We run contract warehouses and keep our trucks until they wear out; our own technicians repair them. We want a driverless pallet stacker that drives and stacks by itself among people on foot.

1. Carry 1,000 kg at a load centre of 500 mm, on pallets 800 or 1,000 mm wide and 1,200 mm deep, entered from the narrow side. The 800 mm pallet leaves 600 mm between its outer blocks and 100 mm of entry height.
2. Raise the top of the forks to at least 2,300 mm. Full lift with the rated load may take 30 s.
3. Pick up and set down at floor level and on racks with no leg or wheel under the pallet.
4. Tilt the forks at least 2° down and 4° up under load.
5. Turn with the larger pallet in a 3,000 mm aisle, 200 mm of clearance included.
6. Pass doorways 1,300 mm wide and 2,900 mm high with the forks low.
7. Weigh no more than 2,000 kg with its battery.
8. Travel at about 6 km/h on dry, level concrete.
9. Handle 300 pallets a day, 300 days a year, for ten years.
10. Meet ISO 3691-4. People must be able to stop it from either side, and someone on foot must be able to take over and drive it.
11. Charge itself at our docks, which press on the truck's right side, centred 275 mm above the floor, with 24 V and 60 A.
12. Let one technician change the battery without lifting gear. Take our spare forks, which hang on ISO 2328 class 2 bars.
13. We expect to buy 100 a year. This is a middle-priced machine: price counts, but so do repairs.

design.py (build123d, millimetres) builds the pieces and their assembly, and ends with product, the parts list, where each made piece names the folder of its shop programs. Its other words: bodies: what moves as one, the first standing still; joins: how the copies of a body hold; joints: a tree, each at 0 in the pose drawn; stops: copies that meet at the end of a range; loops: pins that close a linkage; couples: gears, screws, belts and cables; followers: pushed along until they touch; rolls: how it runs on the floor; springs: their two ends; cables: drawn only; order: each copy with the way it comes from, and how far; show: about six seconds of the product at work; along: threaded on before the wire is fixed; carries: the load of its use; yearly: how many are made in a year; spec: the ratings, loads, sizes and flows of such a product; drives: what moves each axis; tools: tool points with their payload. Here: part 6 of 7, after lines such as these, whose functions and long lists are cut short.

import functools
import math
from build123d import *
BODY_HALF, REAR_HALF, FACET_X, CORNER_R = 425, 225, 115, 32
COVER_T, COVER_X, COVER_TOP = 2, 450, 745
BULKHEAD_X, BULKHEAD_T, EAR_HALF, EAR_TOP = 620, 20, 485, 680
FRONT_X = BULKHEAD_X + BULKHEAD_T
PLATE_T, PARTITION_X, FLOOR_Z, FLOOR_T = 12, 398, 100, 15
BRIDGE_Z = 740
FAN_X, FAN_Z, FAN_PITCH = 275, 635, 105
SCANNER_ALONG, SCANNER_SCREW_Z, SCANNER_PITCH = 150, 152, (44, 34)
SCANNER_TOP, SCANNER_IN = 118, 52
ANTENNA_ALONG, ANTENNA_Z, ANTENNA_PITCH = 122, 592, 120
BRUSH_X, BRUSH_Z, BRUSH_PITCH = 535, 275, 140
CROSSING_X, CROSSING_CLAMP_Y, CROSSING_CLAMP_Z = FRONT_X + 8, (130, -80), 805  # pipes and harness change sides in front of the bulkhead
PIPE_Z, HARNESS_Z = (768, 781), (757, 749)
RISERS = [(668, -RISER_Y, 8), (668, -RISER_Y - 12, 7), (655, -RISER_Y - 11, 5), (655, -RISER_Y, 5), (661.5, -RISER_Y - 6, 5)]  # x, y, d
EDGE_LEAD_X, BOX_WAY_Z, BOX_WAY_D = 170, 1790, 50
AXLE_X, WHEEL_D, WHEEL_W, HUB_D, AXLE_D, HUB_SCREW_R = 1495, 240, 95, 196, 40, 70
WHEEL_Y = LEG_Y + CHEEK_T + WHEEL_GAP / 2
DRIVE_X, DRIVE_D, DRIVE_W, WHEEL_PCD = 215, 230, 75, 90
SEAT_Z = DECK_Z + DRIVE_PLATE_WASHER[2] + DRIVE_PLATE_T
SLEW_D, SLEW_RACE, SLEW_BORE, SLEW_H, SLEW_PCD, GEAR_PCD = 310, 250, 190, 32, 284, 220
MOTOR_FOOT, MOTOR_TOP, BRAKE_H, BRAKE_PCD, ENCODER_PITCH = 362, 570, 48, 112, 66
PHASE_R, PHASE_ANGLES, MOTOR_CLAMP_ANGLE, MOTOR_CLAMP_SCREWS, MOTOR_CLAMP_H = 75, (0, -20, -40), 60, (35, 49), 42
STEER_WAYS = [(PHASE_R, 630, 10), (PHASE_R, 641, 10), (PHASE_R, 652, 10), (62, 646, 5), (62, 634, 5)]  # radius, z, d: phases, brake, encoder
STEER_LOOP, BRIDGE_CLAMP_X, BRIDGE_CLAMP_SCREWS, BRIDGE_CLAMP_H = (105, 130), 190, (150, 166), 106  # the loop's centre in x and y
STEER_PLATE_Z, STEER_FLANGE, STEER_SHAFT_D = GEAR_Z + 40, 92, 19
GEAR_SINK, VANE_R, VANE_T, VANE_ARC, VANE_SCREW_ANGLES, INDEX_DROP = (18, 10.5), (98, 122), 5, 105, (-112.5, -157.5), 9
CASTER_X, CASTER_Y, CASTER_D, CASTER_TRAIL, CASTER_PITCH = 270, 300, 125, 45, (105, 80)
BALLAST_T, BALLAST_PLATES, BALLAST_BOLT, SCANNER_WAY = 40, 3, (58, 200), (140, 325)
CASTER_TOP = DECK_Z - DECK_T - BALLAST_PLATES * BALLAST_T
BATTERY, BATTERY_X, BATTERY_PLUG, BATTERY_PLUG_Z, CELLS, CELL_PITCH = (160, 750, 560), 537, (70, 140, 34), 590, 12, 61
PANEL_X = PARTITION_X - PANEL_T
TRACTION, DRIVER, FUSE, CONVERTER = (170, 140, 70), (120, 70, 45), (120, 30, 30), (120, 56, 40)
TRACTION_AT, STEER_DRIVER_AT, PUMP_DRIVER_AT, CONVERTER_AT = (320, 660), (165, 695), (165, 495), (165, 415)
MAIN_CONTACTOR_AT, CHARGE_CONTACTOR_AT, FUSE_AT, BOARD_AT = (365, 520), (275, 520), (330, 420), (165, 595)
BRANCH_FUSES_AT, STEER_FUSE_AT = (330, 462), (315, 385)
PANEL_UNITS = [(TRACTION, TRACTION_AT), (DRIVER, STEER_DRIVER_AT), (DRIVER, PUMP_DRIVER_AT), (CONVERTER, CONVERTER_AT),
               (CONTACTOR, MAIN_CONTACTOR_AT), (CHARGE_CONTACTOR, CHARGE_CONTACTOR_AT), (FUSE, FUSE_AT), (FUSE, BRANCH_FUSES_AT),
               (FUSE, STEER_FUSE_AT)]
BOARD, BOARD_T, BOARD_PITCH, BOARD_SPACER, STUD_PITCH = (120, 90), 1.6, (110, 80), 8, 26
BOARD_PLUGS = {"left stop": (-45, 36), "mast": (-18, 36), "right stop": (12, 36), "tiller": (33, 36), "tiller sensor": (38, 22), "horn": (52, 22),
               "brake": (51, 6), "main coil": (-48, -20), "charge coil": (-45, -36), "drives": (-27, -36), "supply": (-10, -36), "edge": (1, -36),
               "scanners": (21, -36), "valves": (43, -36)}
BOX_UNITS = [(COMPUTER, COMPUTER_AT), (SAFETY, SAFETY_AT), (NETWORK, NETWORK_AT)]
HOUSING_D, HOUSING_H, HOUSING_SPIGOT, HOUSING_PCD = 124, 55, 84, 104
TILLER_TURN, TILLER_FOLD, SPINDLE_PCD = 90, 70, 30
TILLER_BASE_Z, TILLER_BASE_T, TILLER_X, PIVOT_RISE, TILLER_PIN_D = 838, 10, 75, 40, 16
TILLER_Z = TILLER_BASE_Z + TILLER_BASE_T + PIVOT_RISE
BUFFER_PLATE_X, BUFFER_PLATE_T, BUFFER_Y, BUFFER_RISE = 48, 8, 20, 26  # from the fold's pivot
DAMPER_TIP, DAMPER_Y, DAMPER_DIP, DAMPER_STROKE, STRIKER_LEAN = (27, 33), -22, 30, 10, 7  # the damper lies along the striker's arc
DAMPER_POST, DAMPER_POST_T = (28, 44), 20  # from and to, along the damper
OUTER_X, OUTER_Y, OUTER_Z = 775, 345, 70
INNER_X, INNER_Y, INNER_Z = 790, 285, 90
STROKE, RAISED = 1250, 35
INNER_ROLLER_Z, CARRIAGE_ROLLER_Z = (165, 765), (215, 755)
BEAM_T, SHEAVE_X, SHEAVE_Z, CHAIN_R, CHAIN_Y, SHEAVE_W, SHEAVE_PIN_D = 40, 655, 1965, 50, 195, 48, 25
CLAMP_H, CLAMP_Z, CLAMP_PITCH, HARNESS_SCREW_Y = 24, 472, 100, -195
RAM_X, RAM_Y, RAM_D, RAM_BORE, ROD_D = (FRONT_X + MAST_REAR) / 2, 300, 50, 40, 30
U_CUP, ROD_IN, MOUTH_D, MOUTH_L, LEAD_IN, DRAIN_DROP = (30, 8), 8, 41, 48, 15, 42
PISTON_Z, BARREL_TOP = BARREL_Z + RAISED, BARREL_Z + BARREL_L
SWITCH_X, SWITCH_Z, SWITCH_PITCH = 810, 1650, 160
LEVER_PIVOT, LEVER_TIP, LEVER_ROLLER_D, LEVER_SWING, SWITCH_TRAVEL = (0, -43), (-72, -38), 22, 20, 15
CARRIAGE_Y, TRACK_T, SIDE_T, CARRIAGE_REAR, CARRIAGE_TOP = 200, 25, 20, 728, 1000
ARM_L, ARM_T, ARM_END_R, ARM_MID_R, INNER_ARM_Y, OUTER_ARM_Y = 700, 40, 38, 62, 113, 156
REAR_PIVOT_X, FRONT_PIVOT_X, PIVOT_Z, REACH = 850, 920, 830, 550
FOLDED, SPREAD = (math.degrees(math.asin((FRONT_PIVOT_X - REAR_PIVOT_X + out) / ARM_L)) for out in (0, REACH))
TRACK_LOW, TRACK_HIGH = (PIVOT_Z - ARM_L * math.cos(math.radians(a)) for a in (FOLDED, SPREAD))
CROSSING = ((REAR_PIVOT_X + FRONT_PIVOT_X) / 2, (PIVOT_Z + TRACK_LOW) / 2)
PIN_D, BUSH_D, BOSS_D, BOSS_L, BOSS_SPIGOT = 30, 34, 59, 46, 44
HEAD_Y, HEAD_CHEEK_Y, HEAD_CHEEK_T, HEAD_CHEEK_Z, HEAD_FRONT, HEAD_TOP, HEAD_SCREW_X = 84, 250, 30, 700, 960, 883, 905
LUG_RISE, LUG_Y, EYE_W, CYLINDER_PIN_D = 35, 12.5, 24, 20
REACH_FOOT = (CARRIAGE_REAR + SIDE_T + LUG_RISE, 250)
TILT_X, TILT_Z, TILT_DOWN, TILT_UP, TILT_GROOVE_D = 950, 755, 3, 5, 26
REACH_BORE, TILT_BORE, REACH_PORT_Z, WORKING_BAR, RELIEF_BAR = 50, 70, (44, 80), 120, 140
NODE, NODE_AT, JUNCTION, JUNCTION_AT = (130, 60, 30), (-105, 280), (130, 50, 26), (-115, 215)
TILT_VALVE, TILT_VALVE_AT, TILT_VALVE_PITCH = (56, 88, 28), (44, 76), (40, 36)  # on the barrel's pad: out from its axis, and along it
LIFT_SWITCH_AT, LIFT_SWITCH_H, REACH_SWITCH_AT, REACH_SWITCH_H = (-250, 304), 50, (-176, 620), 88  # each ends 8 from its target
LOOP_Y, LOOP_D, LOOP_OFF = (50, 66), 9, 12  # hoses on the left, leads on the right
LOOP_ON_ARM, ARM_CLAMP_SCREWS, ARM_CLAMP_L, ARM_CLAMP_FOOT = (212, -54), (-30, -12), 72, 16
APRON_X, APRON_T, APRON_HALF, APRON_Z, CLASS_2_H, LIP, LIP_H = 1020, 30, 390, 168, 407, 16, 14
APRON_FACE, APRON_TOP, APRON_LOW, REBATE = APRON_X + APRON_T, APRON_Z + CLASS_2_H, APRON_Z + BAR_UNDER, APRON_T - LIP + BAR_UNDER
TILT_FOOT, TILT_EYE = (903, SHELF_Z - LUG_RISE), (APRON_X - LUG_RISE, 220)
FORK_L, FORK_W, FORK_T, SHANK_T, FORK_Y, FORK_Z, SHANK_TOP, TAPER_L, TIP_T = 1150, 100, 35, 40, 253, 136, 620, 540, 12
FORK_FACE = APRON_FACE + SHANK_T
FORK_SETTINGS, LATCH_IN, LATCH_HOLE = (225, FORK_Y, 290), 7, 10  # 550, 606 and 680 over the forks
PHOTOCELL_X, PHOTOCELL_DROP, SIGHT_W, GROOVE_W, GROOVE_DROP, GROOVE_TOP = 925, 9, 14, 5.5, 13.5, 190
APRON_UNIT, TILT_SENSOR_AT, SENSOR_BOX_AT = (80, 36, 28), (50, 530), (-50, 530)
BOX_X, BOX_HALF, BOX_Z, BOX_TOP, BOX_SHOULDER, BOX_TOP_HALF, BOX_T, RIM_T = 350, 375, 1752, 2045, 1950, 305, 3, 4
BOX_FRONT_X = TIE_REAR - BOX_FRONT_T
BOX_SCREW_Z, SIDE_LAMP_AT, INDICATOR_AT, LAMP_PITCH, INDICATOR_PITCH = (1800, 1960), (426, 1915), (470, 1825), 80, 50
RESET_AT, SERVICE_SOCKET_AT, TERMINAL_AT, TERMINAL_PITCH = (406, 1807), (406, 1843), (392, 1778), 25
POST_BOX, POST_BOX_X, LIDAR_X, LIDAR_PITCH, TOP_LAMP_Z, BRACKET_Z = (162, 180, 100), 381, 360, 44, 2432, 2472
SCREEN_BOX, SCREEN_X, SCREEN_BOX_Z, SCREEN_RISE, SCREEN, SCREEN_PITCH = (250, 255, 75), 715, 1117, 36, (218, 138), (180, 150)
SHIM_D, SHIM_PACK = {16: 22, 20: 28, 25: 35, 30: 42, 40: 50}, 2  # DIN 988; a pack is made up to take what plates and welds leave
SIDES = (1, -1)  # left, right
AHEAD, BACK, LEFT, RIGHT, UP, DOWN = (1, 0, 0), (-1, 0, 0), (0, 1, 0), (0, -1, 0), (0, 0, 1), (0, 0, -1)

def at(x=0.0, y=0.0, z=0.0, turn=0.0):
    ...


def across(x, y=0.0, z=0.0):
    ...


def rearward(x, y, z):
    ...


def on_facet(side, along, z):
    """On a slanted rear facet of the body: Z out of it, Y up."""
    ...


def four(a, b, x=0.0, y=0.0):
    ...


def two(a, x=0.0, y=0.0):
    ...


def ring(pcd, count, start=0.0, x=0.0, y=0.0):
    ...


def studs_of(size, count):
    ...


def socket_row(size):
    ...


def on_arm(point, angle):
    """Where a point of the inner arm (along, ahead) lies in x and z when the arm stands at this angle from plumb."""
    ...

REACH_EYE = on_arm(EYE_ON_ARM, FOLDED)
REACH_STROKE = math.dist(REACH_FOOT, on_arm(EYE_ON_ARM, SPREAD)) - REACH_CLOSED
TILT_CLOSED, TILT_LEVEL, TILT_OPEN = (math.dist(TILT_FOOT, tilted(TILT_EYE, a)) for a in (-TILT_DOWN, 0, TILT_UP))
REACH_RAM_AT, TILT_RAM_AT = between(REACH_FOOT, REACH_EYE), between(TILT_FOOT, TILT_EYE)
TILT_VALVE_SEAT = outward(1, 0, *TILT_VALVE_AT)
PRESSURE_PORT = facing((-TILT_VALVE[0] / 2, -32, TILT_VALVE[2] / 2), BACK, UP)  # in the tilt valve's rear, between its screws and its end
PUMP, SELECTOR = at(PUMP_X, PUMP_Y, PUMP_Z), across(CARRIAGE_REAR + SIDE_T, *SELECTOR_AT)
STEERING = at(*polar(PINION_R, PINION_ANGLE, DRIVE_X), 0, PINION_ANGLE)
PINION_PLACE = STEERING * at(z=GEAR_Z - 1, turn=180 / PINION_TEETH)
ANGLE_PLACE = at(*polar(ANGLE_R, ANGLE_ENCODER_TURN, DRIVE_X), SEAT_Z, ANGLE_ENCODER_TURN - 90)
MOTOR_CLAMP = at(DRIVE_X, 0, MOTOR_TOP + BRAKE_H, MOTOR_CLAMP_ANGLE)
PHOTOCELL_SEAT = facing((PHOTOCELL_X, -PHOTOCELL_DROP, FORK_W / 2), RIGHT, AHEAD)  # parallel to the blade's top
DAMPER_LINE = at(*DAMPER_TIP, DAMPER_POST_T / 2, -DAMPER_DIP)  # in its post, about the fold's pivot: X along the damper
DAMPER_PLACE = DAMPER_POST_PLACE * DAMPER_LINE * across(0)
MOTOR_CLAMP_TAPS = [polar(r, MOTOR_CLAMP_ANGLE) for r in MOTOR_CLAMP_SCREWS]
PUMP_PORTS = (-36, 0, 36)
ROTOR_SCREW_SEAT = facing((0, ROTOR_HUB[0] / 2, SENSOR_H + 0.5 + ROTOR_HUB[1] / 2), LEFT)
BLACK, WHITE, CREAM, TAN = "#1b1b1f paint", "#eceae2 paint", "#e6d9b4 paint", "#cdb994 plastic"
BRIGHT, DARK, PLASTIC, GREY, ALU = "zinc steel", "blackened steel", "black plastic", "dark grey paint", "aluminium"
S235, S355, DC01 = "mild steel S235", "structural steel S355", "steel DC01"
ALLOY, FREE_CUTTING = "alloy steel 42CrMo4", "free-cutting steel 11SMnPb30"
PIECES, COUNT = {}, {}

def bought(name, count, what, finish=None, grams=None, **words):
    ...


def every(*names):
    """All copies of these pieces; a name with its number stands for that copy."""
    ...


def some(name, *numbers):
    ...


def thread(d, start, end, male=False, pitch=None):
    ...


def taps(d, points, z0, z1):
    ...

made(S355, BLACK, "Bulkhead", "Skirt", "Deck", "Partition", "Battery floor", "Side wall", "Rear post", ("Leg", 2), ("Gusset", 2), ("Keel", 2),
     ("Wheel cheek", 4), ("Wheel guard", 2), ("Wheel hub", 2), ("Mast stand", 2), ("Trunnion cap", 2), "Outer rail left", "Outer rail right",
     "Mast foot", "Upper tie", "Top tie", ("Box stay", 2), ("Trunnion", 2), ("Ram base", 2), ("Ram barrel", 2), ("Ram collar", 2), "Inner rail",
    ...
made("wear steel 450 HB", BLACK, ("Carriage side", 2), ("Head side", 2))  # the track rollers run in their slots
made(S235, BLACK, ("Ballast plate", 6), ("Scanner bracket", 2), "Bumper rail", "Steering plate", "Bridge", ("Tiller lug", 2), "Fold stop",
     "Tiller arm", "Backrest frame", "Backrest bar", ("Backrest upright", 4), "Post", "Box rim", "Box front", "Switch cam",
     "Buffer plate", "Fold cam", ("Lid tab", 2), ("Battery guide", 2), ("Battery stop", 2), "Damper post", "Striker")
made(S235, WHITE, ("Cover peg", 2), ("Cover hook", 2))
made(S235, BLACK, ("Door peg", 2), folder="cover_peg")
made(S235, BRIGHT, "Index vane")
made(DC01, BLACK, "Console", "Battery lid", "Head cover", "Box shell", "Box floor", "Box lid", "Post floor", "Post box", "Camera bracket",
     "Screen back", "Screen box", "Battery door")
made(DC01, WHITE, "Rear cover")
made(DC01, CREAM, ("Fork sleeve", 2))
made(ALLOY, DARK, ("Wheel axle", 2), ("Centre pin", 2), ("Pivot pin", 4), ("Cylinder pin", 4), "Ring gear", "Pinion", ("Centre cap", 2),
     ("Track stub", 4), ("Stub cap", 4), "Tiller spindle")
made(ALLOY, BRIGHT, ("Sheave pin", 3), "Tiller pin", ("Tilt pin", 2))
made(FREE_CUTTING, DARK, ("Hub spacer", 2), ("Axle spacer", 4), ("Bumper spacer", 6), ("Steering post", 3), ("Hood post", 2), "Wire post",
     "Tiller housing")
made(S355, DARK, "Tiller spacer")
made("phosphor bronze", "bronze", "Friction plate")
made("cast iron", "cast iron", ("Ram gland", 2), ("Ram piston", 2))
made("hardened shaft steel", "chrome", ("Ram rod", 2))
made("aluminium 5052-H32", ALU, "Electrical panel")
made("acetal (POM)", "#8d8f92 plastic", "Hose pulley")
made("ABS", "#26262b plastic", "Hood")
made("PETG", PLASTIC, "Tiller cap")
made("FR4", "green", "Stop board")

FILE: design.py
# Every screw and stud is fitted with medium threadlocker, but those of the covers and the forks' latch screws.
for name, count, size in [
        ("Axle set screw", 4, "ISO4026 M8x25"), ("Pivot set screw", 4, "ISO4026 M8x12"), ("Clamp screw", 7, "ISO4762 M6x40"),
        ("Guard screw", 4, "ISO7380 M8x25"), ("Ballast screw", 2, "ISO4762 M16x140"), ("Caster screw", 8, "ISO4762 M12x150"),
        ("Scanner screw", 4, "ISO7380 M5x10"), ("Corner screw", 8, "ISO7380 M6x20"), ("Corner nut", 8, "CLINCH M6"),
        ("Bumper screw", 6, "ISO10642 M6x30"), ("Brush screw", 2, "ISO4762 M6x20"), ("Slewing screw", 8, "ISO4762 M10x40"),
        ("Wheel screw", 5, "ISO4762 M10x35"), ("Brake screw", 3, "ISO4762 M6x60"), ("Drive encoder screw", 2, "ISO4762 M5x12"),
        ("Ring gear screw", 8, "ISO4762 M10x70"), ("Steering post screw", 3, "ISO4762 M10x110"), ("Steering motor screw", 4, "ISO4762 M6x20"),
        ("Pinion set screw", 1, "ISO4026 M5x10"), ("Pump screw", 2, "ISO4762 M10x20"), ("Panel screw", 4, "ISO4762 M6x20"),
        ("Unit screw", 20, "ISO4762 M5x10"), ("Board screw", 4, "ISO4762 M3x16"), ("Horn screw", 1, "ISO4762 M6x16"),
        ("Battery screw", 4, "ISO4762 M10x80"), ("Bridge screw", 4, "ISO7380 M6x25"), ("Housing screw", 4, "ISO4762 M8x25"),
        ("Tiller sensor screw", 2, "ISO4762 M5x16"), ("Tiller base screw", 4, "ISO4762 M8x20"), ("Tiller cap screw", 3, "ISO4762 M5x16"),
        ("Tiller head screw", 2, "ISO7380 M6x16"), ("Tiller nut", 2, "CLINCH M6"), ("Cover screw", 2, "ISO7380 M6x12"),
        ("Fan screw", 4, "ISO7380 M4x16"), ("Antenna screw", 2, "ISO7380 M5x10"), ("Hood screw", 2, "ISO4762 M6x100"),
        ("Lid screw", 7, "ISO7380 M6x12"), ("Stand screw", 4, "ISO10642 M10x40"), ("Trunnion screw", 4, "ISO4762 M16x70"),
        ("Foot screw", 4, "ISO4762 M16x45"), ("Mast switch screw", 2, "ISO4762 M6x16"), ("Tilt set screw", 2, "ISO4026 M8x40"),
        ("Lift wire screw", 1, "ISO4762 M6x60"), ("Reach wire screw", 1, "ISO7380 M6x12"), ("Ram clamp screw", 2, "ISO4026 M10x40"),
        ("Piston screw", 2, "ISO4762 M12x80"), ("Rod screw", 2, "ISO4762 M12x60"), ("Carriage stop", 4, "ISO4762 M12x16"),
        ("Anchor lock nut", 4, "ISO4032 M16"), ("Anchor nut", 4, "ISO4032 M16"), ("Carriage screw", 6, "ISO4762 M6x16"),
        ("Head cover screw", 2, "ISO7380 M6x12"), ("Fork latch screw", 2, "ISO4017 M8x55"), ("Photocell screw", 4, "ISO7380 M3x16"),
        ("Vane screw", 2, "ISO10642 M4x12"), ("Pallet camera screw", 4, "ISO4762 M6x16"), ("Backrest screw", 4, "ISO4762 M12x30"),
        ("Box lid screw", 6, "ISO7380 M4x8"), ("Box screw", 4, "ISO4762 M6x16"), ("Box unit screw", 10, "ISO4762 M5x10"),
        ("Lamp screw", 8, "ISO7380 M5x10"), ("Post box screw", 4, "ISO7380 M3x6"), ("Bracket nut", 2, "CLINCH M5"),
        ("Depth camera screw", 2, "ISO7380 M5x10"), ("Post screw", 6, "ISO7380 M5x10"), ("Screen back screw", 2, "ISO7380 M6x12"),
        ("Screen screw", 4, "ISO7380 M3x8"), ("Screen box screw", 4, "ISO7380 M3x6"), ("Hub screw", 2, "ISO7380 M6x12"),
        ("Rotor set screw", 1, "ISO4026 M4x6"), ("Stand front screw", 4, "ISO7380 M6x12"), ("Node screw", 2, "ISO4762 M5x12"),
        ("Centre screw", 8, "ISO10642 M8x25"), ("Head front screw", 3, "ISO7380 M6x12"), ("Apron unit screw", 4, "ISO4762 M5x12"),
        ("Terminal screw", 2, "ISO7380 M4x8"), ("Loop clamp screw", 4, "ISO4762 M6x30"), ("Arm clamp screw", 4, "ISO4762 M6x30"),
        ("Tiller set screw", 2, "ISO4026 M6x12"), ("Sheave set screw", 6, "ISO4026 M6x12"), ("Cylinder set screw", 8, "ISO4026 M6x12"),
        ("Bed screw", 2, "ISO4762 M8x16"), ("Drive plate screw", 3, "ISO4762 M16x40"), ("Angle encoder screw", 2, "ISO4762 M5x12"),
        ("Stub screw", 4, "ISO4762 M16x30"), ("Tilt valve screw", 4, "ISO4762 M6x30"), ("Safety switch screw", 4, "ISO4762 M6x16"),
        ("Motor clamp screw", 2, "ISO4762 M6x45"), ("Bridge clamp screw", 2, "ISO4762 M6x110"), ("Junction screw", 2, "ISO4762 M5x12"),
        ("Pipe clamp screw", 1, "ISO4762 M6x25"), ("Rail screw", 2, "ISO7380 M6x12")]:
    bought(name, count, size, BRIGHT)
for name, count, size in [("Hub circlip", 2, "DIN 472 80"), ("Axle circlip", 2, "DIN 471 40"), ("Spindle circlip", 1, "DIN 471 35"),
                          ("Tiller circlip", 1, "DIN 471 16"), ("Sheave circlip", 3, "DIN 471 25"), ("Pivot circlip", 4, "DIN 471 30"),
                          ("Cylinder circlip", 4, "DIN 471 20"), ("Track circlip", 4, "DIN 471 25"), ("Gland circlip", 2, "DIN 472 45"),
                          ("Housing circlip", 1, "DIN 472 72")]:
    bought(name, count, f"circlip {size}", DARK, material="spring steel", flexible=True)
bought("Turn stop", 3, "hardened dowel pin ISO 8734, 12 x 35", "steel", 31)
bought("Slewing dowel", 2, "hardened dowel pin ISO 8734, 8 x 30", "steel", 12)
for name, count, d in [("Axle", 6, AXLE_D), ("Tiller", 1, TILLER_PIN_D), ("Sheave", 3, SHEAVE_PIN_D), ("Pivot", 4, PIN_D),
                       ("Cylinder", 4, CYLINDER_PIN_D)]:
    bought(f"{name} shim", count, f"shim rings DIN 988 {d} x {SHIM_D[d]}, a pack of 0.5 to 3.5 mm to suit", "steel", material=DC01)
bought("Centre shim", 2, "shim rings DIN 988 45 x 55, a pack that leaves 0.1 mm of end play", "steel", material=DC01)
bought("Trunnion shim", 2, "shim rings DIN 988 40 x 50, a pack of up to 6 mm to suit", "steel", material=DC01)
bought("Foot shim", 4, "slotted machinery shims 75 x 75, a pack of 2 to 8 mm to suit", "steel", material="stainless steel 304")
bought("Foot washer", 4, "hardened washer DIN 6340 M16", DARK, 64)
bought("Drive plate washer", 3, "hardened washer 17 x 30 x 3, 300 HV", DARK, 11)
bought("Steering post washer", 3, "hardened washer DIN 6340 M10", DARK, 17)
bought("Hood washer", 2, "large washer ISO 7093 M6", BRIGHT, 3)
bought("Board spacer", 4, "nylon spacer 6 x 3.2 x 8", "white plastic", material="PA6")
bought("Arm bush", 4, "wrapped plain bush 30 x 34 x 40", "bronze", 58)
bought("Centre bush", 2, "wrapped plain bush 60 x 65 x 30, PTFE-lined", "bronze", 110)
bought("Thrust washer", 4, "self-lubricating bronze thrust washer 60 x 90 x 3", "bronze", 85)
bought("Tilt bush", 2, "wrapped plain bush 30 x 34 x 20", "bronze", 29)
bought("Piston seal", 2, "single-acting piston U-cup 40 x 30 x 8, polyurethane 93 Shore A, 40 MPa", "blue plastic", 5, material="TPU")
bought("Piston screw seal", 2, "bonded sealing washer M12, 12.7 x 18 x 1.5", BRIGHT, 2)
bought("Guide band", 2, "split piston guide band 40 x 37 x 10", "brown plastic", 4, material="PTFE", flexible=True)
for name, count, size in [("Lift hose", 1, "36"), ("Deck", 2, "30, two cables"), ("Box", 2, "50"), ("Tiller", 1, "14"), ("Screen", 1, "24"),
                          ("Post", 1, "12")]:
    bought(f"{name} grommet", count, f"split cable grommet {size}", "black rubber", material="rubber EPDM")
for name, wall in (("Bulkhead", BULKHEAD_T), ("Partition", PLATE_T)):
    bought(f"{name} trim", 2, f"edge protector for {wall} mm plate, cut to length", "black rubber", material="rubber EPDM")
for name, size in [("Tie", "three hoses, upright screws"), ("Carriage", "three hoses"), ("Harness", "six cables"), ("Pipe", "two pipes"),
                   ("Motor", "five cables"), ("Bridge", "five cables, with its stand-off")]:
    bought(f"{name} clamp", 1, f"split cable clamp block for {size}", PLASTIC, material="PP")
bought("Crossing clamp", 2, "split cable clamp block for two pipes and two cables", PLASTIC, material="PP")
bought("Pipe clip", 2, "twin pipe clip with a saddle for a band", PLASTIC, material="PP")
bought("Lead clip", 1, "cable clip with a saddle for a band", PLASTIC, material="PP")
bought("Clip band", 3, "stainless band clip 12 x 0.8, for 50 to 70", "steel", material="stainless steel 304", flexible=True)
bought("Loop clamp", 2, "split cable clamp block for two hoses and two leads", PLASTIC, material="PP")
bought("Arm clamp", 2, "split cable clamp block for two hoses, with its stand-off", PLASTIC, material="PP")
bought("Rod wiper", 2, "rod wiper 30 x 38 x 5", "blue plastic", 6, material="TPU")
bought("Wheel bearing inner", 4, "sealed ball bearing 6208-2RS, 40 x 80 x 18", "steel", 130)
bought("Wheel bearing outer", 4, "sealed ball bearing 6208-2RS, 40 x 80 x 18", "steel", 240)
bought("Tiller bearing inner", 2, "sealed ball bearing 6207-2RS, 35 x 72 x 17", "steel", 100)
bought("Tiller bearing outer", 2, "sealed ball bearing 6207-2RS, 35 x 72 x 17", "steel", 190)
bought("Load tyre", 2, "polyurethane tread 240 x 95, 93 Shore A, bonded to its hub", TAN, 2600)
CASTER = "sprung swivel castor 125 x 50, 400 kg"
bought("Caster plate", 2, CASTER, BRIGHT, 1200)
bought("Caster fork", 2, CASTER, BRIGHT, 1800)
bought("Caster wheel", 2, CASTER, TAN, 1700)
SLEWING = "sealed four-point slewing bearing 190 x 310"
bought("Slewing outer", 1, SLEWING, "steel", 6000)
bought("Slewing inner", 1, SLEWING, "steel", 5400)
DRIVE_UNIT = "upright drive unit: AC motor 24 V 1.6 kW on a helical and bevel gearbox 21:1"
bought("Drive gearbox", 1, DRIVE_UNIT, GREY, 28000, threads=taps(10, ring(GEAR_PCD, 8), SEAT_Z + 2, SEAT_Z - 23))
bought("Drive motor", 1, DRIVE_UNIT, ALU, 19000, threads=taps(6, ring(BRAKE_PCD, 3), MOTOR_TOP, MOTOR_TOP - 15))
bought("Drive hub", 1, DRIVE_UNIT, "steel", 3600, threads=taps(10, ring(WHEEL_PCD, 5), -10, -30))
bought("Drive wheel", 1, "polyurethane drive wheel 230 x 75", "cast iron", 5500)
bought("Drive tyre", 1, "polyurethane drive wheel 230 x 75", TAN, 1400)
bought("Drive brake", 1, "spring-applied brake 24 V 30 W, 16 Nm", BRIGHT, 3400,
       threads=taps(5, two(ENCODER_PITCH), BRAKE_H, BRAKE_H - 10) + taps(6, MOTOR_CLAMP_TAPS, BRAKE_H, BRAKE_H - 14))
bought("Drive encoder", 1, "incremental encoder, 1024 lines", PLASTIC, 150)
STEER_UNIT = "servo motor 24 V 400 W with absolute encoder and planetary gearbox 40:1"
bought("Steering motor", 1, STEER_UNIT, GREY, 4300)
bought("Steering shaft", 1, STEER_UNIT, "steel", 250)
ANGLE_UNIT = "absolute slewing-ring safety encoder 24 V, PL d, CANopen Safety, with measuring gear module 3 x 36"
bought("Angle encoder", 1, ANGLE_UNIT, ALU, 280)
bought("Angle wheel", 1, ANGLE_UNIT, "white plastic", 150)
bought("Index switch", 1, "inductive proximity switch M12, 24 V", "nickel", 30, threads=[thread(12, (0, 0, -INDEX_DROP), (0, 0, 36), True, 1)])
bought("Index nut", 2, "sensor nut M12 x 1", "nickel", 4, threads=[thread(12, (0, 0, 0), (0, 0, 4), pitch=1)])
POWER_PACK = "hydraulic power pack 24 V 2.2 kW, 8 L/min, 14 MPa, with lift, lowering and 4/3 valves (four 20 W coils) and 6 L tank"
bought("Pump manifold", 1, POWER_PACK, ALU, 6500)
bought("Pump motor", 1, POWER_PACK, "black paint", 10500)
bought("Oil tank", 1, POWER_PACK, "white plastic", 5600)
bought("Traction controller", 1, "AC traction controller 24 V 250 A with safe torque off", GREY, 1700)
bought("Steering driver", 1, "servo driver 24 V 50 A, CAN, with terminals B+, B-, U, V and W", GREY, 450)
bought("Pump controller", 1, "DC pump controller 24 V 200 A", GREY, 500)
bought("Converter", 1, "isolated DC converter 24 V 400 W with fused outputs", ALU, 520)
bought("Contactor", 1, "main contactor 24 V 350 A with mirror contact, coil 12 W", PLASTIC, 800)
bought("Charge contactor", 1, "contactor 24 V 200 A, coil 12 W", PLASTIC, 450)
bought("Main fuse", 1, "fuse 300 A in its holder", PLASTIC, 120)
bought("Branch fuses", 1, "three-way fuse block, 25 A, 80 A and 2 A", PLASTIC, 130)
bought("Steering fuse", 1, "fuse 50 A in its holder", PLASTIC, 100)
bought("Horn", 1, "horn 24 V 1.5 A", PLASTIC, 250)
bought("Battery", 1, "lead traction battery 24 V 210 Ah in a steel case, with 350 A plug", GREY, 199000)
bought("Battery plug", 1, "lead traction battery 24 V 210 Ah in a steel case, with 350 A plug", "red plastic", 600)
bought("Roller bed", 1, "battery roller track 740 x 140 x 40, eight steel rollers, 600 kg", BRIGHT, 8200)
bought("Door magnet", 1, "pot magnet 25 x 12 with M6 stud, 60 N", "nickel", 40, threads=[thread(6, (0, 0, -10), (0, 0, 0), True)])
bought("Brush plate", 1, "charging brush plate, two poles, 60 A", "#1f9e57 plastic", 400)
bought("Brush bar", 2, "charging brush plate, two poles, 60 A", "copper", 110)
bought("Safety edge", 1, "pressure-sensitive safety edge 34 x 27, normally open, 8.2 kohm end resistor, self-adhesive", "black rubber", 1300,
       material="rubber EPDM")
bought("Scanner", 2, "safety laser scanner 24 V 4 W, PL d, two OSSD outputs, two pairs of field inputs", PLASTIC, 250,
       threads=taps(5, two(44), 0, -9))
bought("Antenna", 1, "flat panel antenna 2.4 and 5 GHz", "#303036 plastic", 450, threads=taps(5, [(0, s * ANTENNA_PITCH / 2) for s in SIDES], 0, 11))
bought("Fan", 1, "fan 120 x 25, 24 V 4 W", PLASTIC, 160, threads=taps(4, four(FAN_PITCH, FAN_PITCH), 0, -25))
bought("Fan guard", 1, "wire fan guard 120", "chrome", 45)
bought("Stop button", 2, "emergency stop button 22 mm, two break contacts", "red plastic", 55, threads=[thread(22, (0, 0, -16), (0, 0, 0), True, 1)])
bought("Stop collar", 2, "legend ring for a 22 mm stop button", "yellow plastic", 4)
bought("Key switch", 1, "key switch 22 mm, 24 V 10 A", "chrome", 60, threads=[thread(22, (0, 0, -16), (0, 0, 0), True, 1)])
bought("Button nut", 3, "panel nut M22 x 1", PLASTIC, 2, threads=[thread(22, (0, 0, 0), (0, 0, 5), pitch=1)])
bought("Battery gauge", 1, "battery discharge gauge and hour meter 52 mm, 24 V, CAN", PLASTIC, 80,
       threads=[thread(52, (0, 0, -16), (0, 0, 0), True, 1.5)])
bought("Gauge nut", 1, "panel nut M52 x 1.5", PLASTIC, 8, threads=[thread(52, (0, 0, 0), (0, 0, 6), pitch=1.5)])
ANGLE_SENSOR = "hollow-shaft angle sensor, 20 mm, two channels"
bought("Tiller sensor", 1, ANGLE_SENSOR, PLASTIC, 100)
bought("Sensor rotor", 1, ANGLE_SENSOR, ALU, 30, threads=[thread(4, ROTOR_SCREW_SEAT.position, (ROTOR_SCREW_SEAT * at(z=-7)).position)])
bought("Wave spring", 1, "nested wave spring 60 x 71, FREE 7 mm, 340 N at 3 mm", DARK, 20, material="spring steel")
BUFFER, DAMPER = "stop screw M12 x 1 with polyurethane face 22 x 5", "shock absorber M12 x 1, 10 mm stroke, 9 J, with side-load adapter"
bought("Tiller buffer", 1, BUFFER, BRIGHT, 48, threads=[thread(12, (0, 0, 45), (0, 0, 12), True, 1)])
bought("Buffer pad", 1, BUFFER, TAN, 2)
bought("Tiller damper", 1, DAMPER, DARK, 36, threads=[thread(12, (0, 0, DAMPER_POST[0]), (0, 0, 80), True, 1)])
bought("Damper rod", 1, DAMPER, "chrome", 5)
bought("Fold switch", 1, "inductive safety switch M12, 24 V, PL d, two OSSD outputs", "nickel", 35,
       threads=[thread(12, (0, 0, 0), (0, 0, 40), True, 1)])
bought("Buffer nut", 3, "sensor nut M12 x 1", "nickel", 4, threads=[thread(12, (0, 0, 0), (0, 0, 4), pitch=1)])
PIECES["Buffer plate"]["threads"] = [thread(12, (*p, 0), (*p, BUFFER_PLATE_T), pitch=1) for p in ((0, 0), (BUFFER_Y, BUFFER_RISE))]
PIECES["Damper post"]["threads"] = [thread(12, *((DAMPER_LINE * at(along)).position for along in DAMPER_POST), pitch=1)]
bought("Tiller spring", 1, "torsion spring 5 x 32, eleven turns, TDSiCr wire, shot-peened, FREE 45 degrees", DARK, 160, material="spring steel")
TILLER_HEAD = "tiller head with butterfly throttle, lift and horn keys and belly button, CAN"
bought("Tiller head", 1, TILLER_HEAD, "#232327 plastic", 1900)
bought("Butterfly", 2, TILLER_HEAD, "#e8962e plastic", 40)
bought("Belly button", 1, TILLER_HEAD, "#5c5c63 plastic", 70)
bought("Horn key", 1, TILLER_HEAD, "#e8962e plastic", 20)
bought("Lift key", 2, TILLER_HEAD, "#5c5c63 plastic", 5)
bought("Mast roller", 8, "combined mast roller bearing 128 x 34, bore 40, side roller set by shims", "steel", 2900)
bought("Track roller", 4, "crowned yoke track roller NUTR 2562, 25 x 62 x 25", "steel", 450)
bought("Fork", 2, "forged sensor fork arm 100 x 35 x 1150, ISO 2328 class 2, proof-tested to ISO 2330", "#2b2f33 paint", material=ALLOY,
       threads=[thread(8, *((LATCH_IN - SHANK_T - LIP, z - FORK_Z, FORK_W / 2) for z in (SHANK_TOP, APRON_TOP))),
                *(thread(3, *((PHOTOCELL_SEAT * at(0, s * 14, z)).position for z in (0, -6.5))) for s in SIDES)])
bought("Sheave race", 2, "leaf chain sheave 108 x 38 with sealed ball bearing", "steel", 600)
bought("Chain sheave", 2, "leaf chain sheave 108 x 38 with sealed ball bearing", "steel", 1400)
bought("Chain anchor", 4, "anchor bolt M16 for leaf chain BL534", BRIGHT, 230, threads=[thread(16, (0, 0, -24), (0, 0, 50), True)])
PORT_THREAD = [thread(12, (0, 0, -14), (0, 0, 0), True, 1.5)]  # a self-sealing taper thread to DIN 3852 form C, drawn parallel
bought("Burst valve", 3, "hose-burst valve fitting M12 x 1.5", BRIGHT, 35, threads=PORT_THREAD)
bought("Port plug", 1, "hexagon screw plug M12 x 1.5", BRIGHT, 28, threads=PORT_THREAD)
bought("Rail plug", 4, "hexagon screw plug M12 x 1.5", BRIGHT, 28, threads=PORT_THREAD)
bought("Drain fitting", 2, "push-in fitting M5 for 4 mm tube", "nickel", 4, threads=[thread(5, (0, 0, -3.5), (0, 0, 0), True)])
REACH_RAM, TILT_RAM = "double-acting hydraulic cylinder 50/28 x 177", "double-acting hydraulic cylinder 70/28 x 33"
bought("Reach cylinder", 1, REACH_RAM, BLACK, 2800)
bought("Reach rod", 1, REACH_RAM, "chrome", 2100)
bought("Tilt cylinder", 1, TILT_RAM, BLACK, 2400,
       threads=[thread(6, *((TILT_VALVE_SEAT * at(*p, z)).position for z in (0, -10))) for p in four(*TILT_VALVE_PITCH)])
bought("Tilt rod", 1, TILT_RAM, "chrome", 1250)
bought("Tilt valve", 1, "flanged dual counterbalance valve, 18 MPa, pilot ratio 3:1, with 1.9 L/min flow regulators and a gauge port M12 x 1.5 "
       "on the piston side", "steel", 950,
       threads=[thread(12, PRESSURE_PORT.position, (PRESSURE_PORT * at(z=-12)).position, pitch=1.5)])
bought("Pressure sensor", 1, "pressure transmitter 25 MPa, 24 V, 4-20 mA, M12 x 1.5, with lead", "steel", 80,
       threads=[thread(12, (0, 0, -10), (0, 0, 0), True, 1.5)])
bought("Selector valve", 1, "6/2 solenoid selector valve 24 V 30 W with pilot check valves on one pair of ports", "steel", 1500)
for name, high, grams in (("Lift", LIFT_SWITCH_H, 170), ("Reach", REACH_SWITCH_H, 220)):
    bought(f"{name} switch", 1, f"inductive safety switch 40 x 30 x {high}, 24 V, 15 mm range, PL d, two OSSD outputs", PLASTIC, grams)
bought("Junction box", 1, "hybrid cable splitter, IP67: M12 sockets for Ethernet with 24 V, for CAN with 24 V, and for a safety switch", GREY, 220)
bought("Wire encoder", 2, "draw-wire encoder 3 m, CAN", ALU, 600)
bought("Carriage node", 1, "mobile CAN I/O module 24 V 2 W, IP67: two 3 A coil outputs, four switch inputs, two 4-20 mA inputs", GREY, 350)
bought("Tilt sensor", 1, "inclinometer 24 V, +/-10 degrees to 0.1 degree, 4-20 mA", ALU, 90)
bought("Sensor box", 1, "passive sensor distribution box, four M8 ports", PLASTIC, 70)
LIMIT_SWITCH = "roller-lever limit switch 24 V on its plate, lever settable on its shaft"
bought("Mast switch", 1, LIMIT_SWITCH, "#303036 paint", 540)
bought("Switch lever", 1, LIMIT_SWITCH, "#303036 paint", 60)
bought("Pallet camera", 1, "pallet depth camera 24 V 8 W", "#2a2c36 paint", 600)
bought("Photocell", 2, "fork-tip photocell 24 V", PLASTIC, 15)
bought("Computer", 1, "navigation computer 24 V 45 W with radio, 2 CAN, 4 Ethernet", ALU, 1900)
bought("Safety controller", 1, "safety controller 24 V 5 W, PL e: two-channel inputs with test pulses, 8.2 kohm edge input, speed monitor, "
       "CANopen Safety, two pairs of field outputs", "yellow plastic", 400)
PANEL_THREAD = [thread(22, (0, 0, -16), (0, 0, 0), True, 1)]
bought("Reset button", 1, "flush push button 22 mm, 24 V", "chrome", 35, threads=PANEL_THREAD)
bought("Service socket", 1, "Ethernet panel socket 22 mm with cap", PLASTIC, 20, threads=PANEL_THREAD)
bought("Box nut", 2, "panel nut M22 x 1", PLASTIC, 2, threads=[thread(22, (0, 0, 0), (0, 0, 5), pitch=1)])
bought("Box terminal", 1, "fused terminal block 24 V, 4 A, with four through terminals and an Ethernet coupler", "grey plastic", 40,
       threads=taps(4, two(TERMINAL_PITCH), 0, 7))
bought("Network switch", 1, "Ethernet switch 24 V, eight ports", GREY, 300)
bought("Line lamp", 3, "red line lamp, LED 24 V 10 W", BLACK, 480, threads=taps(5, two(LAMP_PITCH), 0, 11))
bought("Lamp lens", 3, "red line lamp, LED 24 V 10 W", "#ff2a3c plastic", 30)
bought("Indicator", 2, "oval LED indicator lamp 24 V 1 W", "#f0c8c4 plastic", 45,
       threads=taps(5, [(0, s * INDICATOR_PITCH / 2) for s in SIDES], 0, 10))
bought("Lidar", 1, "multi-line navigation lidar 24 V 7 W", PLASTIC, 270, threads=taps(5, [(0, y) for y, _ in two(LIDAR_PITCH)], 0, 11))
bought("Depth camera", 1, "obstacle depth camera 24 V 4 W", ALU, 110, threads=taps(5, two(LIDAR_PITCH), 0, 10))
bought("Touchscreen", 1, "touchscreen 10.1 inch, 24 V 10 W", "#9fb0c6 plastic", 900, threads=taps(3, four(*SCREEN_PITCH), COVER_T, COVER_T + 8))


def joined(how, piece, *others):
    """The same join from one copy to each of the others."""
    return [[piece, other, how] for other in every(*others)]


def paired(how, first, second):
    return [[a, b, how] for a, b in zip(first, second)]


def twice(copies):
    return [copy for copy in copies for _ in SIDES]


INNER_RAILS = ("Inner rail", "Inner rail right")
# All welds are MAG fillet or butt welds.
JOINS = [
    *joined("weld", "Bulkhead-1", "Skirt", "Battery floor", "Side wall", "Leg", "Mast stand", "Gusset", "Keel"),
    *joined("weld", "Skirt-1", "Deck", "Partition", "Battery floor", "Side wall"),
    *joined("weld", "Partition-1", "Deck", "Battery floor", "Battery guide"), *joined("weld", "Deck-1", "Rear post"),
    *paired("weld", every("Leg", "Leg", "Leg"), every("Mast stand", "Gusset", "Keel")),
    *paired("weld", twice(every("Leg")), every("Wheel cheek")),
    *paired("glue", every("Wheel hub"), every("Load tyre")), *paired("press", twice(every("Wheel hub")), every("Wheel bearing outer")),
    *paired("snap", every("Hub circlip", "Axle circlip", "Spindle circlip", "Tiller circlip", "Sheave circlip", "Pivot circlip", "Cylinder circlip"),
            every("Wheel hub", "Wheel axle", "Tiller spindle", "Tiller pin", "Sheave pin", "Pivot pin", "Cylinder pin")),
    *paired("snap", every("Track circlip", "Gland circlip", "Housing circlip"), every("Track stub", "Ram collar", "Tiller housing")),
    *paired("weld", every("Lintel", "Side wall"), every("Lid tab")), *joined("weld", "Lintel-1", "Partition", "Bulkhead"),
    *joined("weld", "Rear cover-1", "Cover peg", "Cover hook"), *joined("weld", "Battery door-1", "Door peg"),
    *joined("magnet", "Battery door-1", "Door magnet"), *joined("rests", "Battery-1", "Roller bed"),
    *joined("press", "Drive plate-1", "Slewing dowel"), *paired("clamp", every("Clip band"), some("Ram barrel", 1, 1, 2)),
    *paired("clamp", every("Clip band"), every("Pipe clip", "Lead clip")),
    *paired("press", twice(twice(every("Scanner bracket"))), every("Corner nut")), *joined("press", "Tiller arm-1", "Tiller nut"),
    *joined("press", "Camera bracket-1", "Bracket nut"),
    *joined("glue", "Bumper rail-1", "Safety edge"), *joined("glue", "Tiller buffer-1", "Buffer pad"),
    *joined("snap", "Bulkhead-1", "Bulkhead trim"), *joined("snap", "Partition-1", "Partition trim"), *joined("snap", "Deck-1", "Deck grommet"),
    *joined("press", "Tiller housing-1", "Tiller bearing outer", "Turn stop-1", "Turn stop-2"),
    *joined("press", "Tiller spindle-1", "Tiller bearing inner", "Turn stop-3"),
    *joined("weld", "Tiller base-1", "Tiller lug", "Fold stop", "Buffer plate", "Damper post"),
    *joined("weld", "Buffer plate-1", "Damper post"), *joined("weld", "Tiller arm-1", "Fold cam", "Striker"),
    *(join for rail in ("Outer rail left-1", "Outer rail right-1") for join in joined("weld", rail, "Mast foot", "Mid tie", "Upper tie", "Top tie")),
    *paired("weld", ["Outer rail left-1", "Outer rail right-1"], every("Trunnion")), *joined("weld", "Upper tie-1", "Box stay"),
    *joined("weld", "Top tie-1", "Box stay"), *joined("weld", "Upper tie-1", "Chain beam", "Tie gusset"),
    *joined("weld", "Chain beam-1", "Tie gusset"), *paired("weld", ["Outer rail left-1", "Outer rail right-1"], every("Tie gusset")),
    *paired("weld", every("Ram base", "Ram collar"), every("Ram barrel", "Ram barrel")), *paired("press", every("Ram gland"), every("Rod wiper")),
    *paired("snap", every("Piston seal"), every("Ram piston")),
    *joined("weld", "Cross beam-1", *INNER_RAILS, "Sheave hanger"), *joined("weld", "Lower tie-1", *INNER_RAILS),
    *joined("weld", "Inner rail-1", "Switch cam"),
    *paired("weld", twice(every(*INNER_RAILS, "Carriage side")), every("Roller stub")), *paired("press", every("Roller stub"), every("Mast roller")),
    *joined("weld", "Carriage back-1", "Carriage side", "Chain lug", *some("Cylinder lug", 1, 2)),
    *joined("weld", "Carriage tie-1", "Carriage side"),
    *paired("weld", every("Carriage side", "Head side"), every("Pivot boss")),
    *joined("weld", "Cross tube-1", "Inner arm", "Arm lever"), *paired("press", every("Inner arm"), every("Centre pin")),
    *paired("press", every("Inner arm", "Outer arm", "Outer arm", "Tilt hanger"), every("Arm bush", "Centre bush", "Tilt bush")),
    *paired("press", every("Inner arm", "Outer arm"), every("Track stub")), *paired("glue", every("Fork"), every("Fork sleeve")),
    *joined("weld", "Head beam-1", "Head side", "Head cheek"), *joined("weld", "Head shelf-1", "Head side", *some("Cylinder lug", 3, 4)),
    *joined("weld", "Head rib-1", "Head beam", "Head side"),
    *joined("weld", "Apron-1", "Tilt hanger", *some("Cylinder lug", 5, 6)),
    *joined("weld", "Backrest frame-1", "Backrest bar", "Backrest upright"), *joined("weld", "Backrest bar-1", "Backrest upright"),
    *joined("weld", "Box shell-1", "Box floor", "Box front", "Box rim", "Post"), *joined("weld", "Box floor-1", "Box front", "Box rim"),
    *joined("weld", "Post-1", "Post floor"),
]

AT_BOTH_ENDS = ("Pivot boss", "Pivot pin", "Pivot shim", "Pivot circlip", "Pivot set screw", "Cylinder lug", "Loop clamp screw")  # of the scissors
cylinder_pin = lambda k: [f"Cylinder pin-{k}", f"Cylinder shim-{k}", f"Cylinder circlip-{k}", *some("Cylinder set screw", 2 * k - 1, 2 * k)]
ON_EACH_ARM = ("Arm bush", "Track stub", "Stub cap", "Stub screw", "Track roller", "Track circlip")
BODIES = {
    "frame": ["Bulkhead-1"],
    "steering head": every("Slewing inner", "Drive gearbox", "Drive motor", "Drive brake", "Brake screw", "Drive encoder", "Drive encoder screw",
                           "Ring gear", "Ring gear screw", "Index vane", "Vane screw", "Motor clamp", "Motor clamp screw"),
    "angle wheel": every("Angle wheel"),
    "drive wheel": every("Drive hub", "Drive wheel", "Drive tyre", "Wheel screw"),
    "pinion": every("Steering shaft", "Pinion", "Pinion set screw"),
    **{f"{side} load wheel": [f"Wheel hub-{k}", f"Load tyre-{k}", f"Hub circlip-{k}", f"Hub screw-{k}",
                              *some("Wheel bearing outer", 2 * k - 1, 2 * k)]
       for k, side in ((1, "left"), (2, "right"))},
    **{f"{side} {body}": [f"{piece}-{k}"]
       for body, piece in (("caster", "Caster fork"), ("caster wheel", "Caster wheel"), ("sheave", "Chain sheave"))
       for k, side in ((1, "left"), (2, "right"))},
    "tiller base": every("Tiller spindle", "Tiller bearing inner", "Spindle circlip", "Turn stop-3", "Tiller base", "Tiller lug", "Fold stop",
                         "Tiller base screw", "Tiller cap", "Tiller cap screw", "Tiller pin", "Tiller circlip", "Tiller spring", "Tiller shim",
                         "Sensor rotor", "Rotor set screw", "Buffer plate", "Tiller buffer", "Buffer pad", "Tiller damper", "Fold switch",
                         "Buffer nut", "Tiller set screw", "Damper post"),
    "damper rod": every("Damper rod"),
    "tiller": every("Tiller arm", "Tiller head", "Butterfly", "Belly button", "Tiller head screw", "Tiller nut", "Tiller grommet", "Fold cam",
                    "Horn key", "Lift key", "Striker"),
    "inner mast": every(*INNER_RAILS, "Cross beam", "Lower tie", "Sheave hanger", *some("Roller stub", 1, 2, 3, 4), *some("Mast roller", 1, 2, 3, 4),
                        "Carriage stop", "Sheave pin", "Sheave circlip", "Sheave race", "Ram rod", "Ram piston", "Piston seal", "Guide band",
                        "Piston screw", "Piston screw seal", "Rod screw", "Switch cam", "Sheave shim", "Sheave set screw"),
    "switch lever": every("Switch lever"),
    "hose pulley": every("Hose pulley"),
    "carriage": every("Carriage side", "Carriage back", "Chain lug", "Selector valve", "Wire encoder", "Carriage screw", "Carriage clamp",
                      *some("Clamp screw", 3, 4), *some("Roller stub", 5, 6, 7, 8), *some("Mast roller", 5, 6, 7, 8),
                      *(f"{name}-{k}" for name in AT_BOTH_ENDS for k in (1, 2)),
                      *cylinder_pin(1), "Carriage node", "Node screw", "Loop clamp-1", "Junction box", "Junction screw", "Reach switch",
                      *some("Safety switch screw", 3, 4), "Carriage tie",
                      *(f"{name}-{k}" for name in ("Chain anchor", "Anchor nut", "Anchor lock nut") for k in (3, 4))),
    "inner arms": every("Inner arm", "Cross tube", "Arm lever", "Centre pin", "Thrust washer", "Centre shim", "Centre cap", "Centre screw",
                        *cylinder_pin(2), "Arm clamp", "Arm clamp screw",
                        *(f"{name}-{k}" for name in ON_EACH_ARM for k in (1, 2))),
    **{f"{side} outer arm": [f"Outer arm-{k}", f"Centre bush-{k}", *(f"{name}-{k + 2}" for name in ON_EACH_ARM)]
       for k, side in ((1, "left"), (2, "right"))},
    "head": every("Head side", "Head cheek", "Head beam", "Head shelf", "Head cover", "Head cover screw", "Tilt pin", "Tilt set screw",
                  "Reach wire screw", *cylinder_pin(3), "Head front screw", "Loop clamp-2", "Head rib",
                  *(f"{name}-{k}" for name in AT_BOTH_ENDS for k in (3, 4))),
    "fork carriage": every("Apron", "Tilt hanger", "Tilt bush", *some("Cylinder lug", 5, 6), *cylinder_pin(4),
                           "Fork", "Fork latch screw", "Photocell", "Photocell screw", "Fork sleeve", "Pallet camera",
                           "Pallet camera screw", "Backrest frame", "Backrest bar", "Backrest upright", "Backrest screw", "Tilt sensor",
                           "Sensor box", "Apron unit screw"),
    "reach cylinder": ["Reach cylinder-1"], "reach rod": ["Reach rod-1"],
    "tilt cylinder": every("Tilt cylinder", "Tilt valve", "Tilt valve screw", "Pressure sensor"), "tilt rod": ["Tilt rod-1"],
}


def joint(kind, name, on, moves, point, axis, *span, **words):
    return {"name": name, "type": kind, "on": on, "moves": moves, "at": list(point), "axis": list(axis),
            **({"range": [round(v, 3) for v in span]} if span else {}), **words}


def xz(point, y=0.0):
    return (point[0], y, point[1])


def heading(foot, eye):
    return tuple(Vector(eye[0] - foot[0], 0, eye[1] - foot[1]).normalized())


SWING, LIFT, ARM_Y = SPREAD - FOLDED, (-RAISED, STROKE - RAISED), OUTER_ARM_Y + ARM_T / 2
NAMED_SIDES = (("left", 1), ("right", -1))
JOINTS = [
    joint("hinge", "steer", "frame", "steering head", (DRIVE_X, 0, SEAT_Z + 17), UP, -90, 90),
    joint("hinge", "drive", "steering head", "drive wheel", (DRIVE_X, 0, DRIVE_D / 2), LEFT),
    joint("slide", "lift", "frame", "inner mast", (OUTER_X, 0, INNER_ROLLER_Z[1]), UP, *LIFT),
    joint("slide", "fork lift", "inner mast", "carriage", (INNER_X, 0, CARRIAGE_ROLLER_Z[1]), UP, *LIFT),
    joint("hinge", "reach", "carriage", "inner arms", (REAR_PIVOT_X, 0, PIVOT_Z), RIGHT, 0,
          SWING),  # the swing of the scissors carries the forks 550 ahead
    *(joint("hinge", f"{side} scissor", "inner arms", f"{side} outer arm", xz(CROSSING, s * ARM_Y), LEFT, 0, 2 * SWING) for side, s in NAMED_SIDES),
    joint("hinge", "head pivot", "left outer arm", "head", (FRONT_PIVOT_X, ARM_Y, PIVOT_Z), RIGHT, 0, SWING),
    joint("hinge", "tilt", "head", "fork carriage", (TILT_X, 0, TILT_Z), RIGHT, -TILT_DOWN, TILT_UP),
    joint("hinge", "reach cylinder foot", "carriage", "reach cylinder", xz(REACH_FOOT), LEFT),
    joint("slide", "reach stroke", "reach cylinder", "reach rod", xz(REACH_FOOT), heading(REACH_FOOT, REACH_EYE), 0, REACH_STROKE),
    joint("hinge", "tilt cylinder foot", "head", "tilt cylinder", xz(TILT_FOOT), LEFT),
    joint("slide", "tilt stroke", "tilt cylinder", "tilt rod", xz(TILT_FOOT), heading(TILT_FOOT, TILT_EYE), TILT_CLOSED - TILT_LEVEL,
          TILT_OPEN - TILT_LEVEL),
    joint("hinge", "steering pinion", "frame", "pinion", tuple(PINION_PLACE.position), UP),
    joint("hinge", "angle wheel", "frame", "angle wheel", tuple((ANGLE_PLACE * at(z=19)).position), UP),
    joint("hinge", "tiller turn", "frame", "tiller base", (DRIVE_X, 0, BRIDGE_Z + HOUSING_H / 2), UP, -TILLER_TURN, TILLER_TURN,
          holds_by=["Friction plate-1", "Tiller spindle-1"]),
    joint("hinge", "tiller fold", "tiller base", "tiller", (TILLER_X, 0, TILLER_Z), RIGHT, 0, TILLER_FOLD),
    joint("slide", "tiller damper", "tiller base", "damper rod", tuple((DAMPER_PLACE * at(z=8)).position), tuple(-Plane(DAMPER_PLACE).z_dir),
          0, DAMPER_STROKE),
    *(joint("hinge", f"{side} load wheel", "frame", f"{side} load wheel", (AXLE_X, s * WHEEL_Y, WHEEL_D / 2), LEFT) for side, s in NAMED_SIDES),
    *(joint("hinge", f"{side} caster", "frame", f"{side} caster", (CASTER_X, s * CASTER_Y, CASTER_TOP - 22), UP) for side, s in NAMED_SIDES),
    *(joint("hinge", f"{side} caster wheel", f"{side} caster", f"{side} caster wheel", (CASTER_X - CASTER_TRAIL, s * CASTER_Y, CASTER_D / 2),
            LEFT) for side, s in NAMED_SIDES),
    *(joint("hinge", f"{side} sheave", "inner mast", f"{side} sheave", (SHEAVE_X, s * CHAIN_Y, SHEAVE_Z), RIGHT) for side, s in NAMED_SIDES),
    joint("hinge", "hose pulley", "inner mast", "hose pulley", (SHEAVE_X, 0, SHEAVE_Z), RIGHT),
    joint("hinge", "switch lever", "frame", "switch lever", (SWITCH_X, OUTER_Y + 20, SWITCH_Z + LEVER_PIVOT[1]), RIGHT, 0, LEVER_SWING),
]
LOOPS = [
    *({"type": "slot", "between": ["carriage", f"{side} outer arm"], "at": [REAR_PIVOT_X, s * (CARRIAGE_Y + TRACK_T / 2), TRACK_LOW], "axis": LEFT,
       "along": UP} for side, s in NAMED_SIDES),
    {"type": "slot", "between": ["head", "inner arms"], "at": [FRONT_PIVOT_X, HEAD_Y + TRACK_T / 2, TRACK_LOW], "axis": LEFT, "along": UP},
    {"between": ["head", "right outer arm"], "at": [FRONT_PIVOT_X, -ARM_Y, PIVOT_Z], "axis": LEFT},
    {"between": ["reach rod", "inner arms"], "at": xz(REACH_EYE), "axis": LEFT},
    {"between": ["tilt rod", "fork carriage"], "at": xz(TILT_EYE), "axis": LEFT},
]


# ---- Cables, hoses and chains
RED, RUBBER, ORANGE, LEAD = "red rubber", "black rubber", "#e07818 plastic", "#3a3a40 plastic"


def to(x=None, y=None, z=None):
    return (x, y, z)

def cable(d, finish, *way, bend=None):
    """way: the corners of the run; a body's name holds for the corners after it. Corners are rounded to 3.2 diameters."""
    body, corners, through = "frame", [], []
    for item in way:
        if isinstance(item, str):
            body = item
        else:
            corners.append((body, Vector(*(tuple(corners[-1][1])[k] if v is None else v for k, v in enumerate(item)))))
    runs = [(b - a).normalized() for (_, a), (_, b) in zip(corners, corners[1:])]
    for (body, corner), before, after in zip(corners, [runs[0], *runs], [*runs, runs[-1]]):
        short = (bend or 3.2 * d) * math.tan(math.radians(before.get_angle(after)) / 2)
        for point, run in ((corner - before * short, before), (corner + after * short, after)):
            if not through or math.dist(through[-1][1], tuple(point)) > 0.5:
                through.append([body, [round(v, 1) + 0.0 for v in point], [round(v, 4) + 0.0 for v in run]])
    return {"d": d, "finish": finish, "through": through}


def spot(place, x=0.0, y=0.0, z=0.0):
    return tuple((place * at(x, y, z)).position)


def studs(size, place, count):
    return [(PANEL_X - size[2], place[0] - along, place[1] + up) for along, up in studs_of(size, count)]


def socket(size, place, along, x=PANEL_X):
    return (x - size[2], place[0] - along, place[1] + socket_row(size))


def plug(name):
    return spot(rearward(PANEL_X - BOARD_SPACER - BOARD_T, *BOARD_AT), *BOARD_PLUGS[name])


def off(terminal, x):
    """Straight out of a terminal that faces rearward, as far as x."""
    return [terminal, to(x)]


def onto(terminal, x):
    return [(x, *terminal[1:]), terminal]


def jumper(d, finish, first, second, x):
    return cable(d, finish, *off(first, x), *onto(second, x))


def from_above(terminal, z):
    return [(*terminal[:2], z), terminal]


def coil(size, place):
    """The coil's plug, on top of a contactor."""
    return (PANEL_X - size[2] / 2, place[0], place[1] + size[1] / 2)


def over_battery(side, z):
    """From a window of the partition to the bulkhead's."""
    return [(420, side * 346, z), to(FRONT_X - 11), to(y=side * 262)]


def up_the_mast(k):
    """A lead of the harness: over the battery's left end, across the bulkhead, and up behind the right rail into the head box."""
    x, y, _ = RISERS[k]
    return [(368, 346, HARNESS_Z[k]), *over_battery(1, HARNESS_Z[k]), to(CROSSING_X, 232), to(y=-150), to(x, -185), to(y=y), to(z=BOX_WAY_Z)]


def from_brush(k):
    """A charging cable: up beside the battery's right end, through the partition, and along its top to the left."""
    s = SIDES[k]
    return [(BRUSH_X + 8 * s, -BODY_HALF, BRUSH_Z + 8 * s), to(y=-395), to(447 - 12 * k), to(z=560), to(y=-318 - 10 * k, z=680), to(z=793),
            to(388 - 10 * k), to(y=-280, z=815)]


def spliced(*parts):
    return {**parts[0], "through": [point for part in parts for point in part["through"]]}


def mast_run(d, finish, y, before, after):
    """Up from the upper tie, over a sheave of the inner mast, and down to the carriage."""
    rear, front = SHEAVE_X - CHAIN_R, SHEAVE_X + CHAIN_R
    return spliced(cable(d, finish, *before),
                   cable(d, finish, "inner mast", (rear, y, SHEAVE_Z), to(z=SHEAVE_Z + CHAIN_R), to(front), to(z=SHEAVE_Z), bend=CHAIN_R),
                   cable(d, finish, "carriage", *after))


def steering_run(k, finish, before, after):
    """Through the clamp under the bridge, back in a level loop, and through the clamp on the brake. Between the clamps it is 380 long and free, and
    rolls as the motor turns: a right turn winds 120 onto the brake, a left turn opens it out behind. Nothing else runs in that quarter."""
    (r, z, d), (x, y) = STEER_WAYS[k], STEER_LOOP
    by_clamp = lambda ahead: spot(MOTOR_CLAMP, r, ahead, z - MOTOR_TOP - BRAKE_H)
    knee = by_clamp(r * math.tan(math.radians(90 - MOTOR_CLAMP_ANGLE) / 2))
    return spliced(cable(d, finish, *before, to(y=2 * y - r, z=z), to(BRIDGE_CLAMP_X - CLAMP_H / 2)),
                   cable(d, finish, (x, 2 * y - r, z), to(x - y + r), to(y=y), bend=y - r),
                   cable(d, finish, "steering head", (DRIVE_X - 30, r, z), knee, by_clamp(-0.46 * r), *after))


def reach_loop(y):
    """Up through the carriage's clamp, down the inner arm behind the cross tube, round the scissors' crossing, and over into the head's clamp.
    It follows the arms from pivot to pivot, so that reaching bends it and does not pull on it."""
    (along, ahead), rear, front = LOOP_ON_ARM, CARRIAGE_REAR + SIDE_T + LOOP_OFF, HEAD_FRONT - LOOP_OFF
    on_the_arm = [xz(on_arm(p, FOLDED), y) for p in ((along - 70, ahead), (ARM_L / 2 + 20, ahead), (ARM_L / 2 + 20, ahead + 59))]
    return [(rear, y, 700), to(z=950), to(rear + 59), "inner arms", *on_the_arm, "head", (front - 59, y, 765), to(front), to(z=615)]


def apron_socket(place, along=0):
    """In the top of a unit on the apron's back."""
    return (APRON_X - 11, place[0] + along, place[1] + APRON_UNIT[1] / 2)


def from_scanner(side):
    return [spot(on_facet(side, SCANNER_ALONG, SCANNER_TOP), 0, 0, -SCANNER_IN), to(z=150), (SCANNER_WAY[0] - 5, side * SCANNER_WAY[1], 185),
            to(z=350)]


def fork_lead(side):
    """From the sensor box through the apron's window, and in the fork's groove down the shank and under the sleeve."""
    start, groove = (APRON_X - 8, SENSOR_BOX_AT[0] + side * 16, SENSOR_BOX_AT[1] - APRON_UNIT[1] / 2), side * (FORK_Y - FORK_W / 2 + 3)
    shank, blade = FORK_FACE - SHANK_T / 2, FORK_Z - GROOVE_DROP
    return cable(4, LEAD, "fork carriage", start, to(z=465), to(y=side * 120), to(shank), to(z=390), to(y=groove - side * 26, z=320),
                 to(y=groove, z=290), to(z=blade + 21), to(shank + 21, z=blade), to(FORK_FACE + PHOTOCELL_X), to(y=side * (FORK_Y - 19)))


TRACTION_STUDS, STEER_STUDS, PUMP_STUDS = studs(TRACTION, TRACTION_AT, 5), studs(DRIVER, STEER_DRIVER_AT, 5), studs(DRIVER, PUMP_DRIVER_AT, 3)
MAIN_STUDS, CHARGE_STUDS, FUSE_STUDS = (studs(*unit, 2) for unit in PANEL_UNITS[4:7])
BRANCH_STUDS, STEER_FUSE_STUDS = studs(FUSE, BRANCH_FUSES_AT, 4), studs(FUSE, STEER_FUSE_AT, 2)
traction, steering, pumping, converter = (functools.partial(socket, *unit) for unit in PANEL_UNITS[:4])
computer, safety, network = (functools.partial(socket, *unit, x=BOX_FRONT_X) for unit in BOX_UNITS)
carriage_node = lambda along: spot(across(CARRIAGE_REAR + SIDE_T, *NODE_AT), along, socket_row(NODE), NODE[2])
junction = lambda along: spot(across(CARRIAGE_REAR + SIDE_T, *JUNCTION_AT), along, socket_row(JUNCTION), JUNCTION[2])
STEER_TOP = STEERING * at(z=STEER_PLATE_Z + PLATE_T)
BATTERY_POLES = [(BATTERY_X - s * 17, BATTERY[1] / 2 + 13, BATTERY_PLUG_Z + BATTERY_PLUG[1] / 2) for s in SIDES]
DRAINS = [(RAM_X, s * (RAM_Y - RAM_D / 2 - 15), BARREL_TOP - DRAIN_DROP) for s in SIDES]
TERMINALS = [(x, BOX_HALF - BOX_T - 24, z) for x, z in (*two(32, *TERMINAL_AT), *two(10, *TERMINAL_AT))]
PUMP_POLES, PORTS = [spot(PUMP, *p, 198) for p in two(44)], [spot(PUMP, x, 74) for x in PUMP_PORTS]
REACH_PORTS = [spot(REACH_RAM_AT, 0, REACH_BORE / 2 + 15, z) for z in REACH_PORT_Z]
TILT_PORTS = [[spot(TILT_RAM_AT, -21, y, TILT_VALVE_AT[1] - TILT_VALVE[1] / 2 - out) for out in (16, 0)] for y in LOOP_Y]
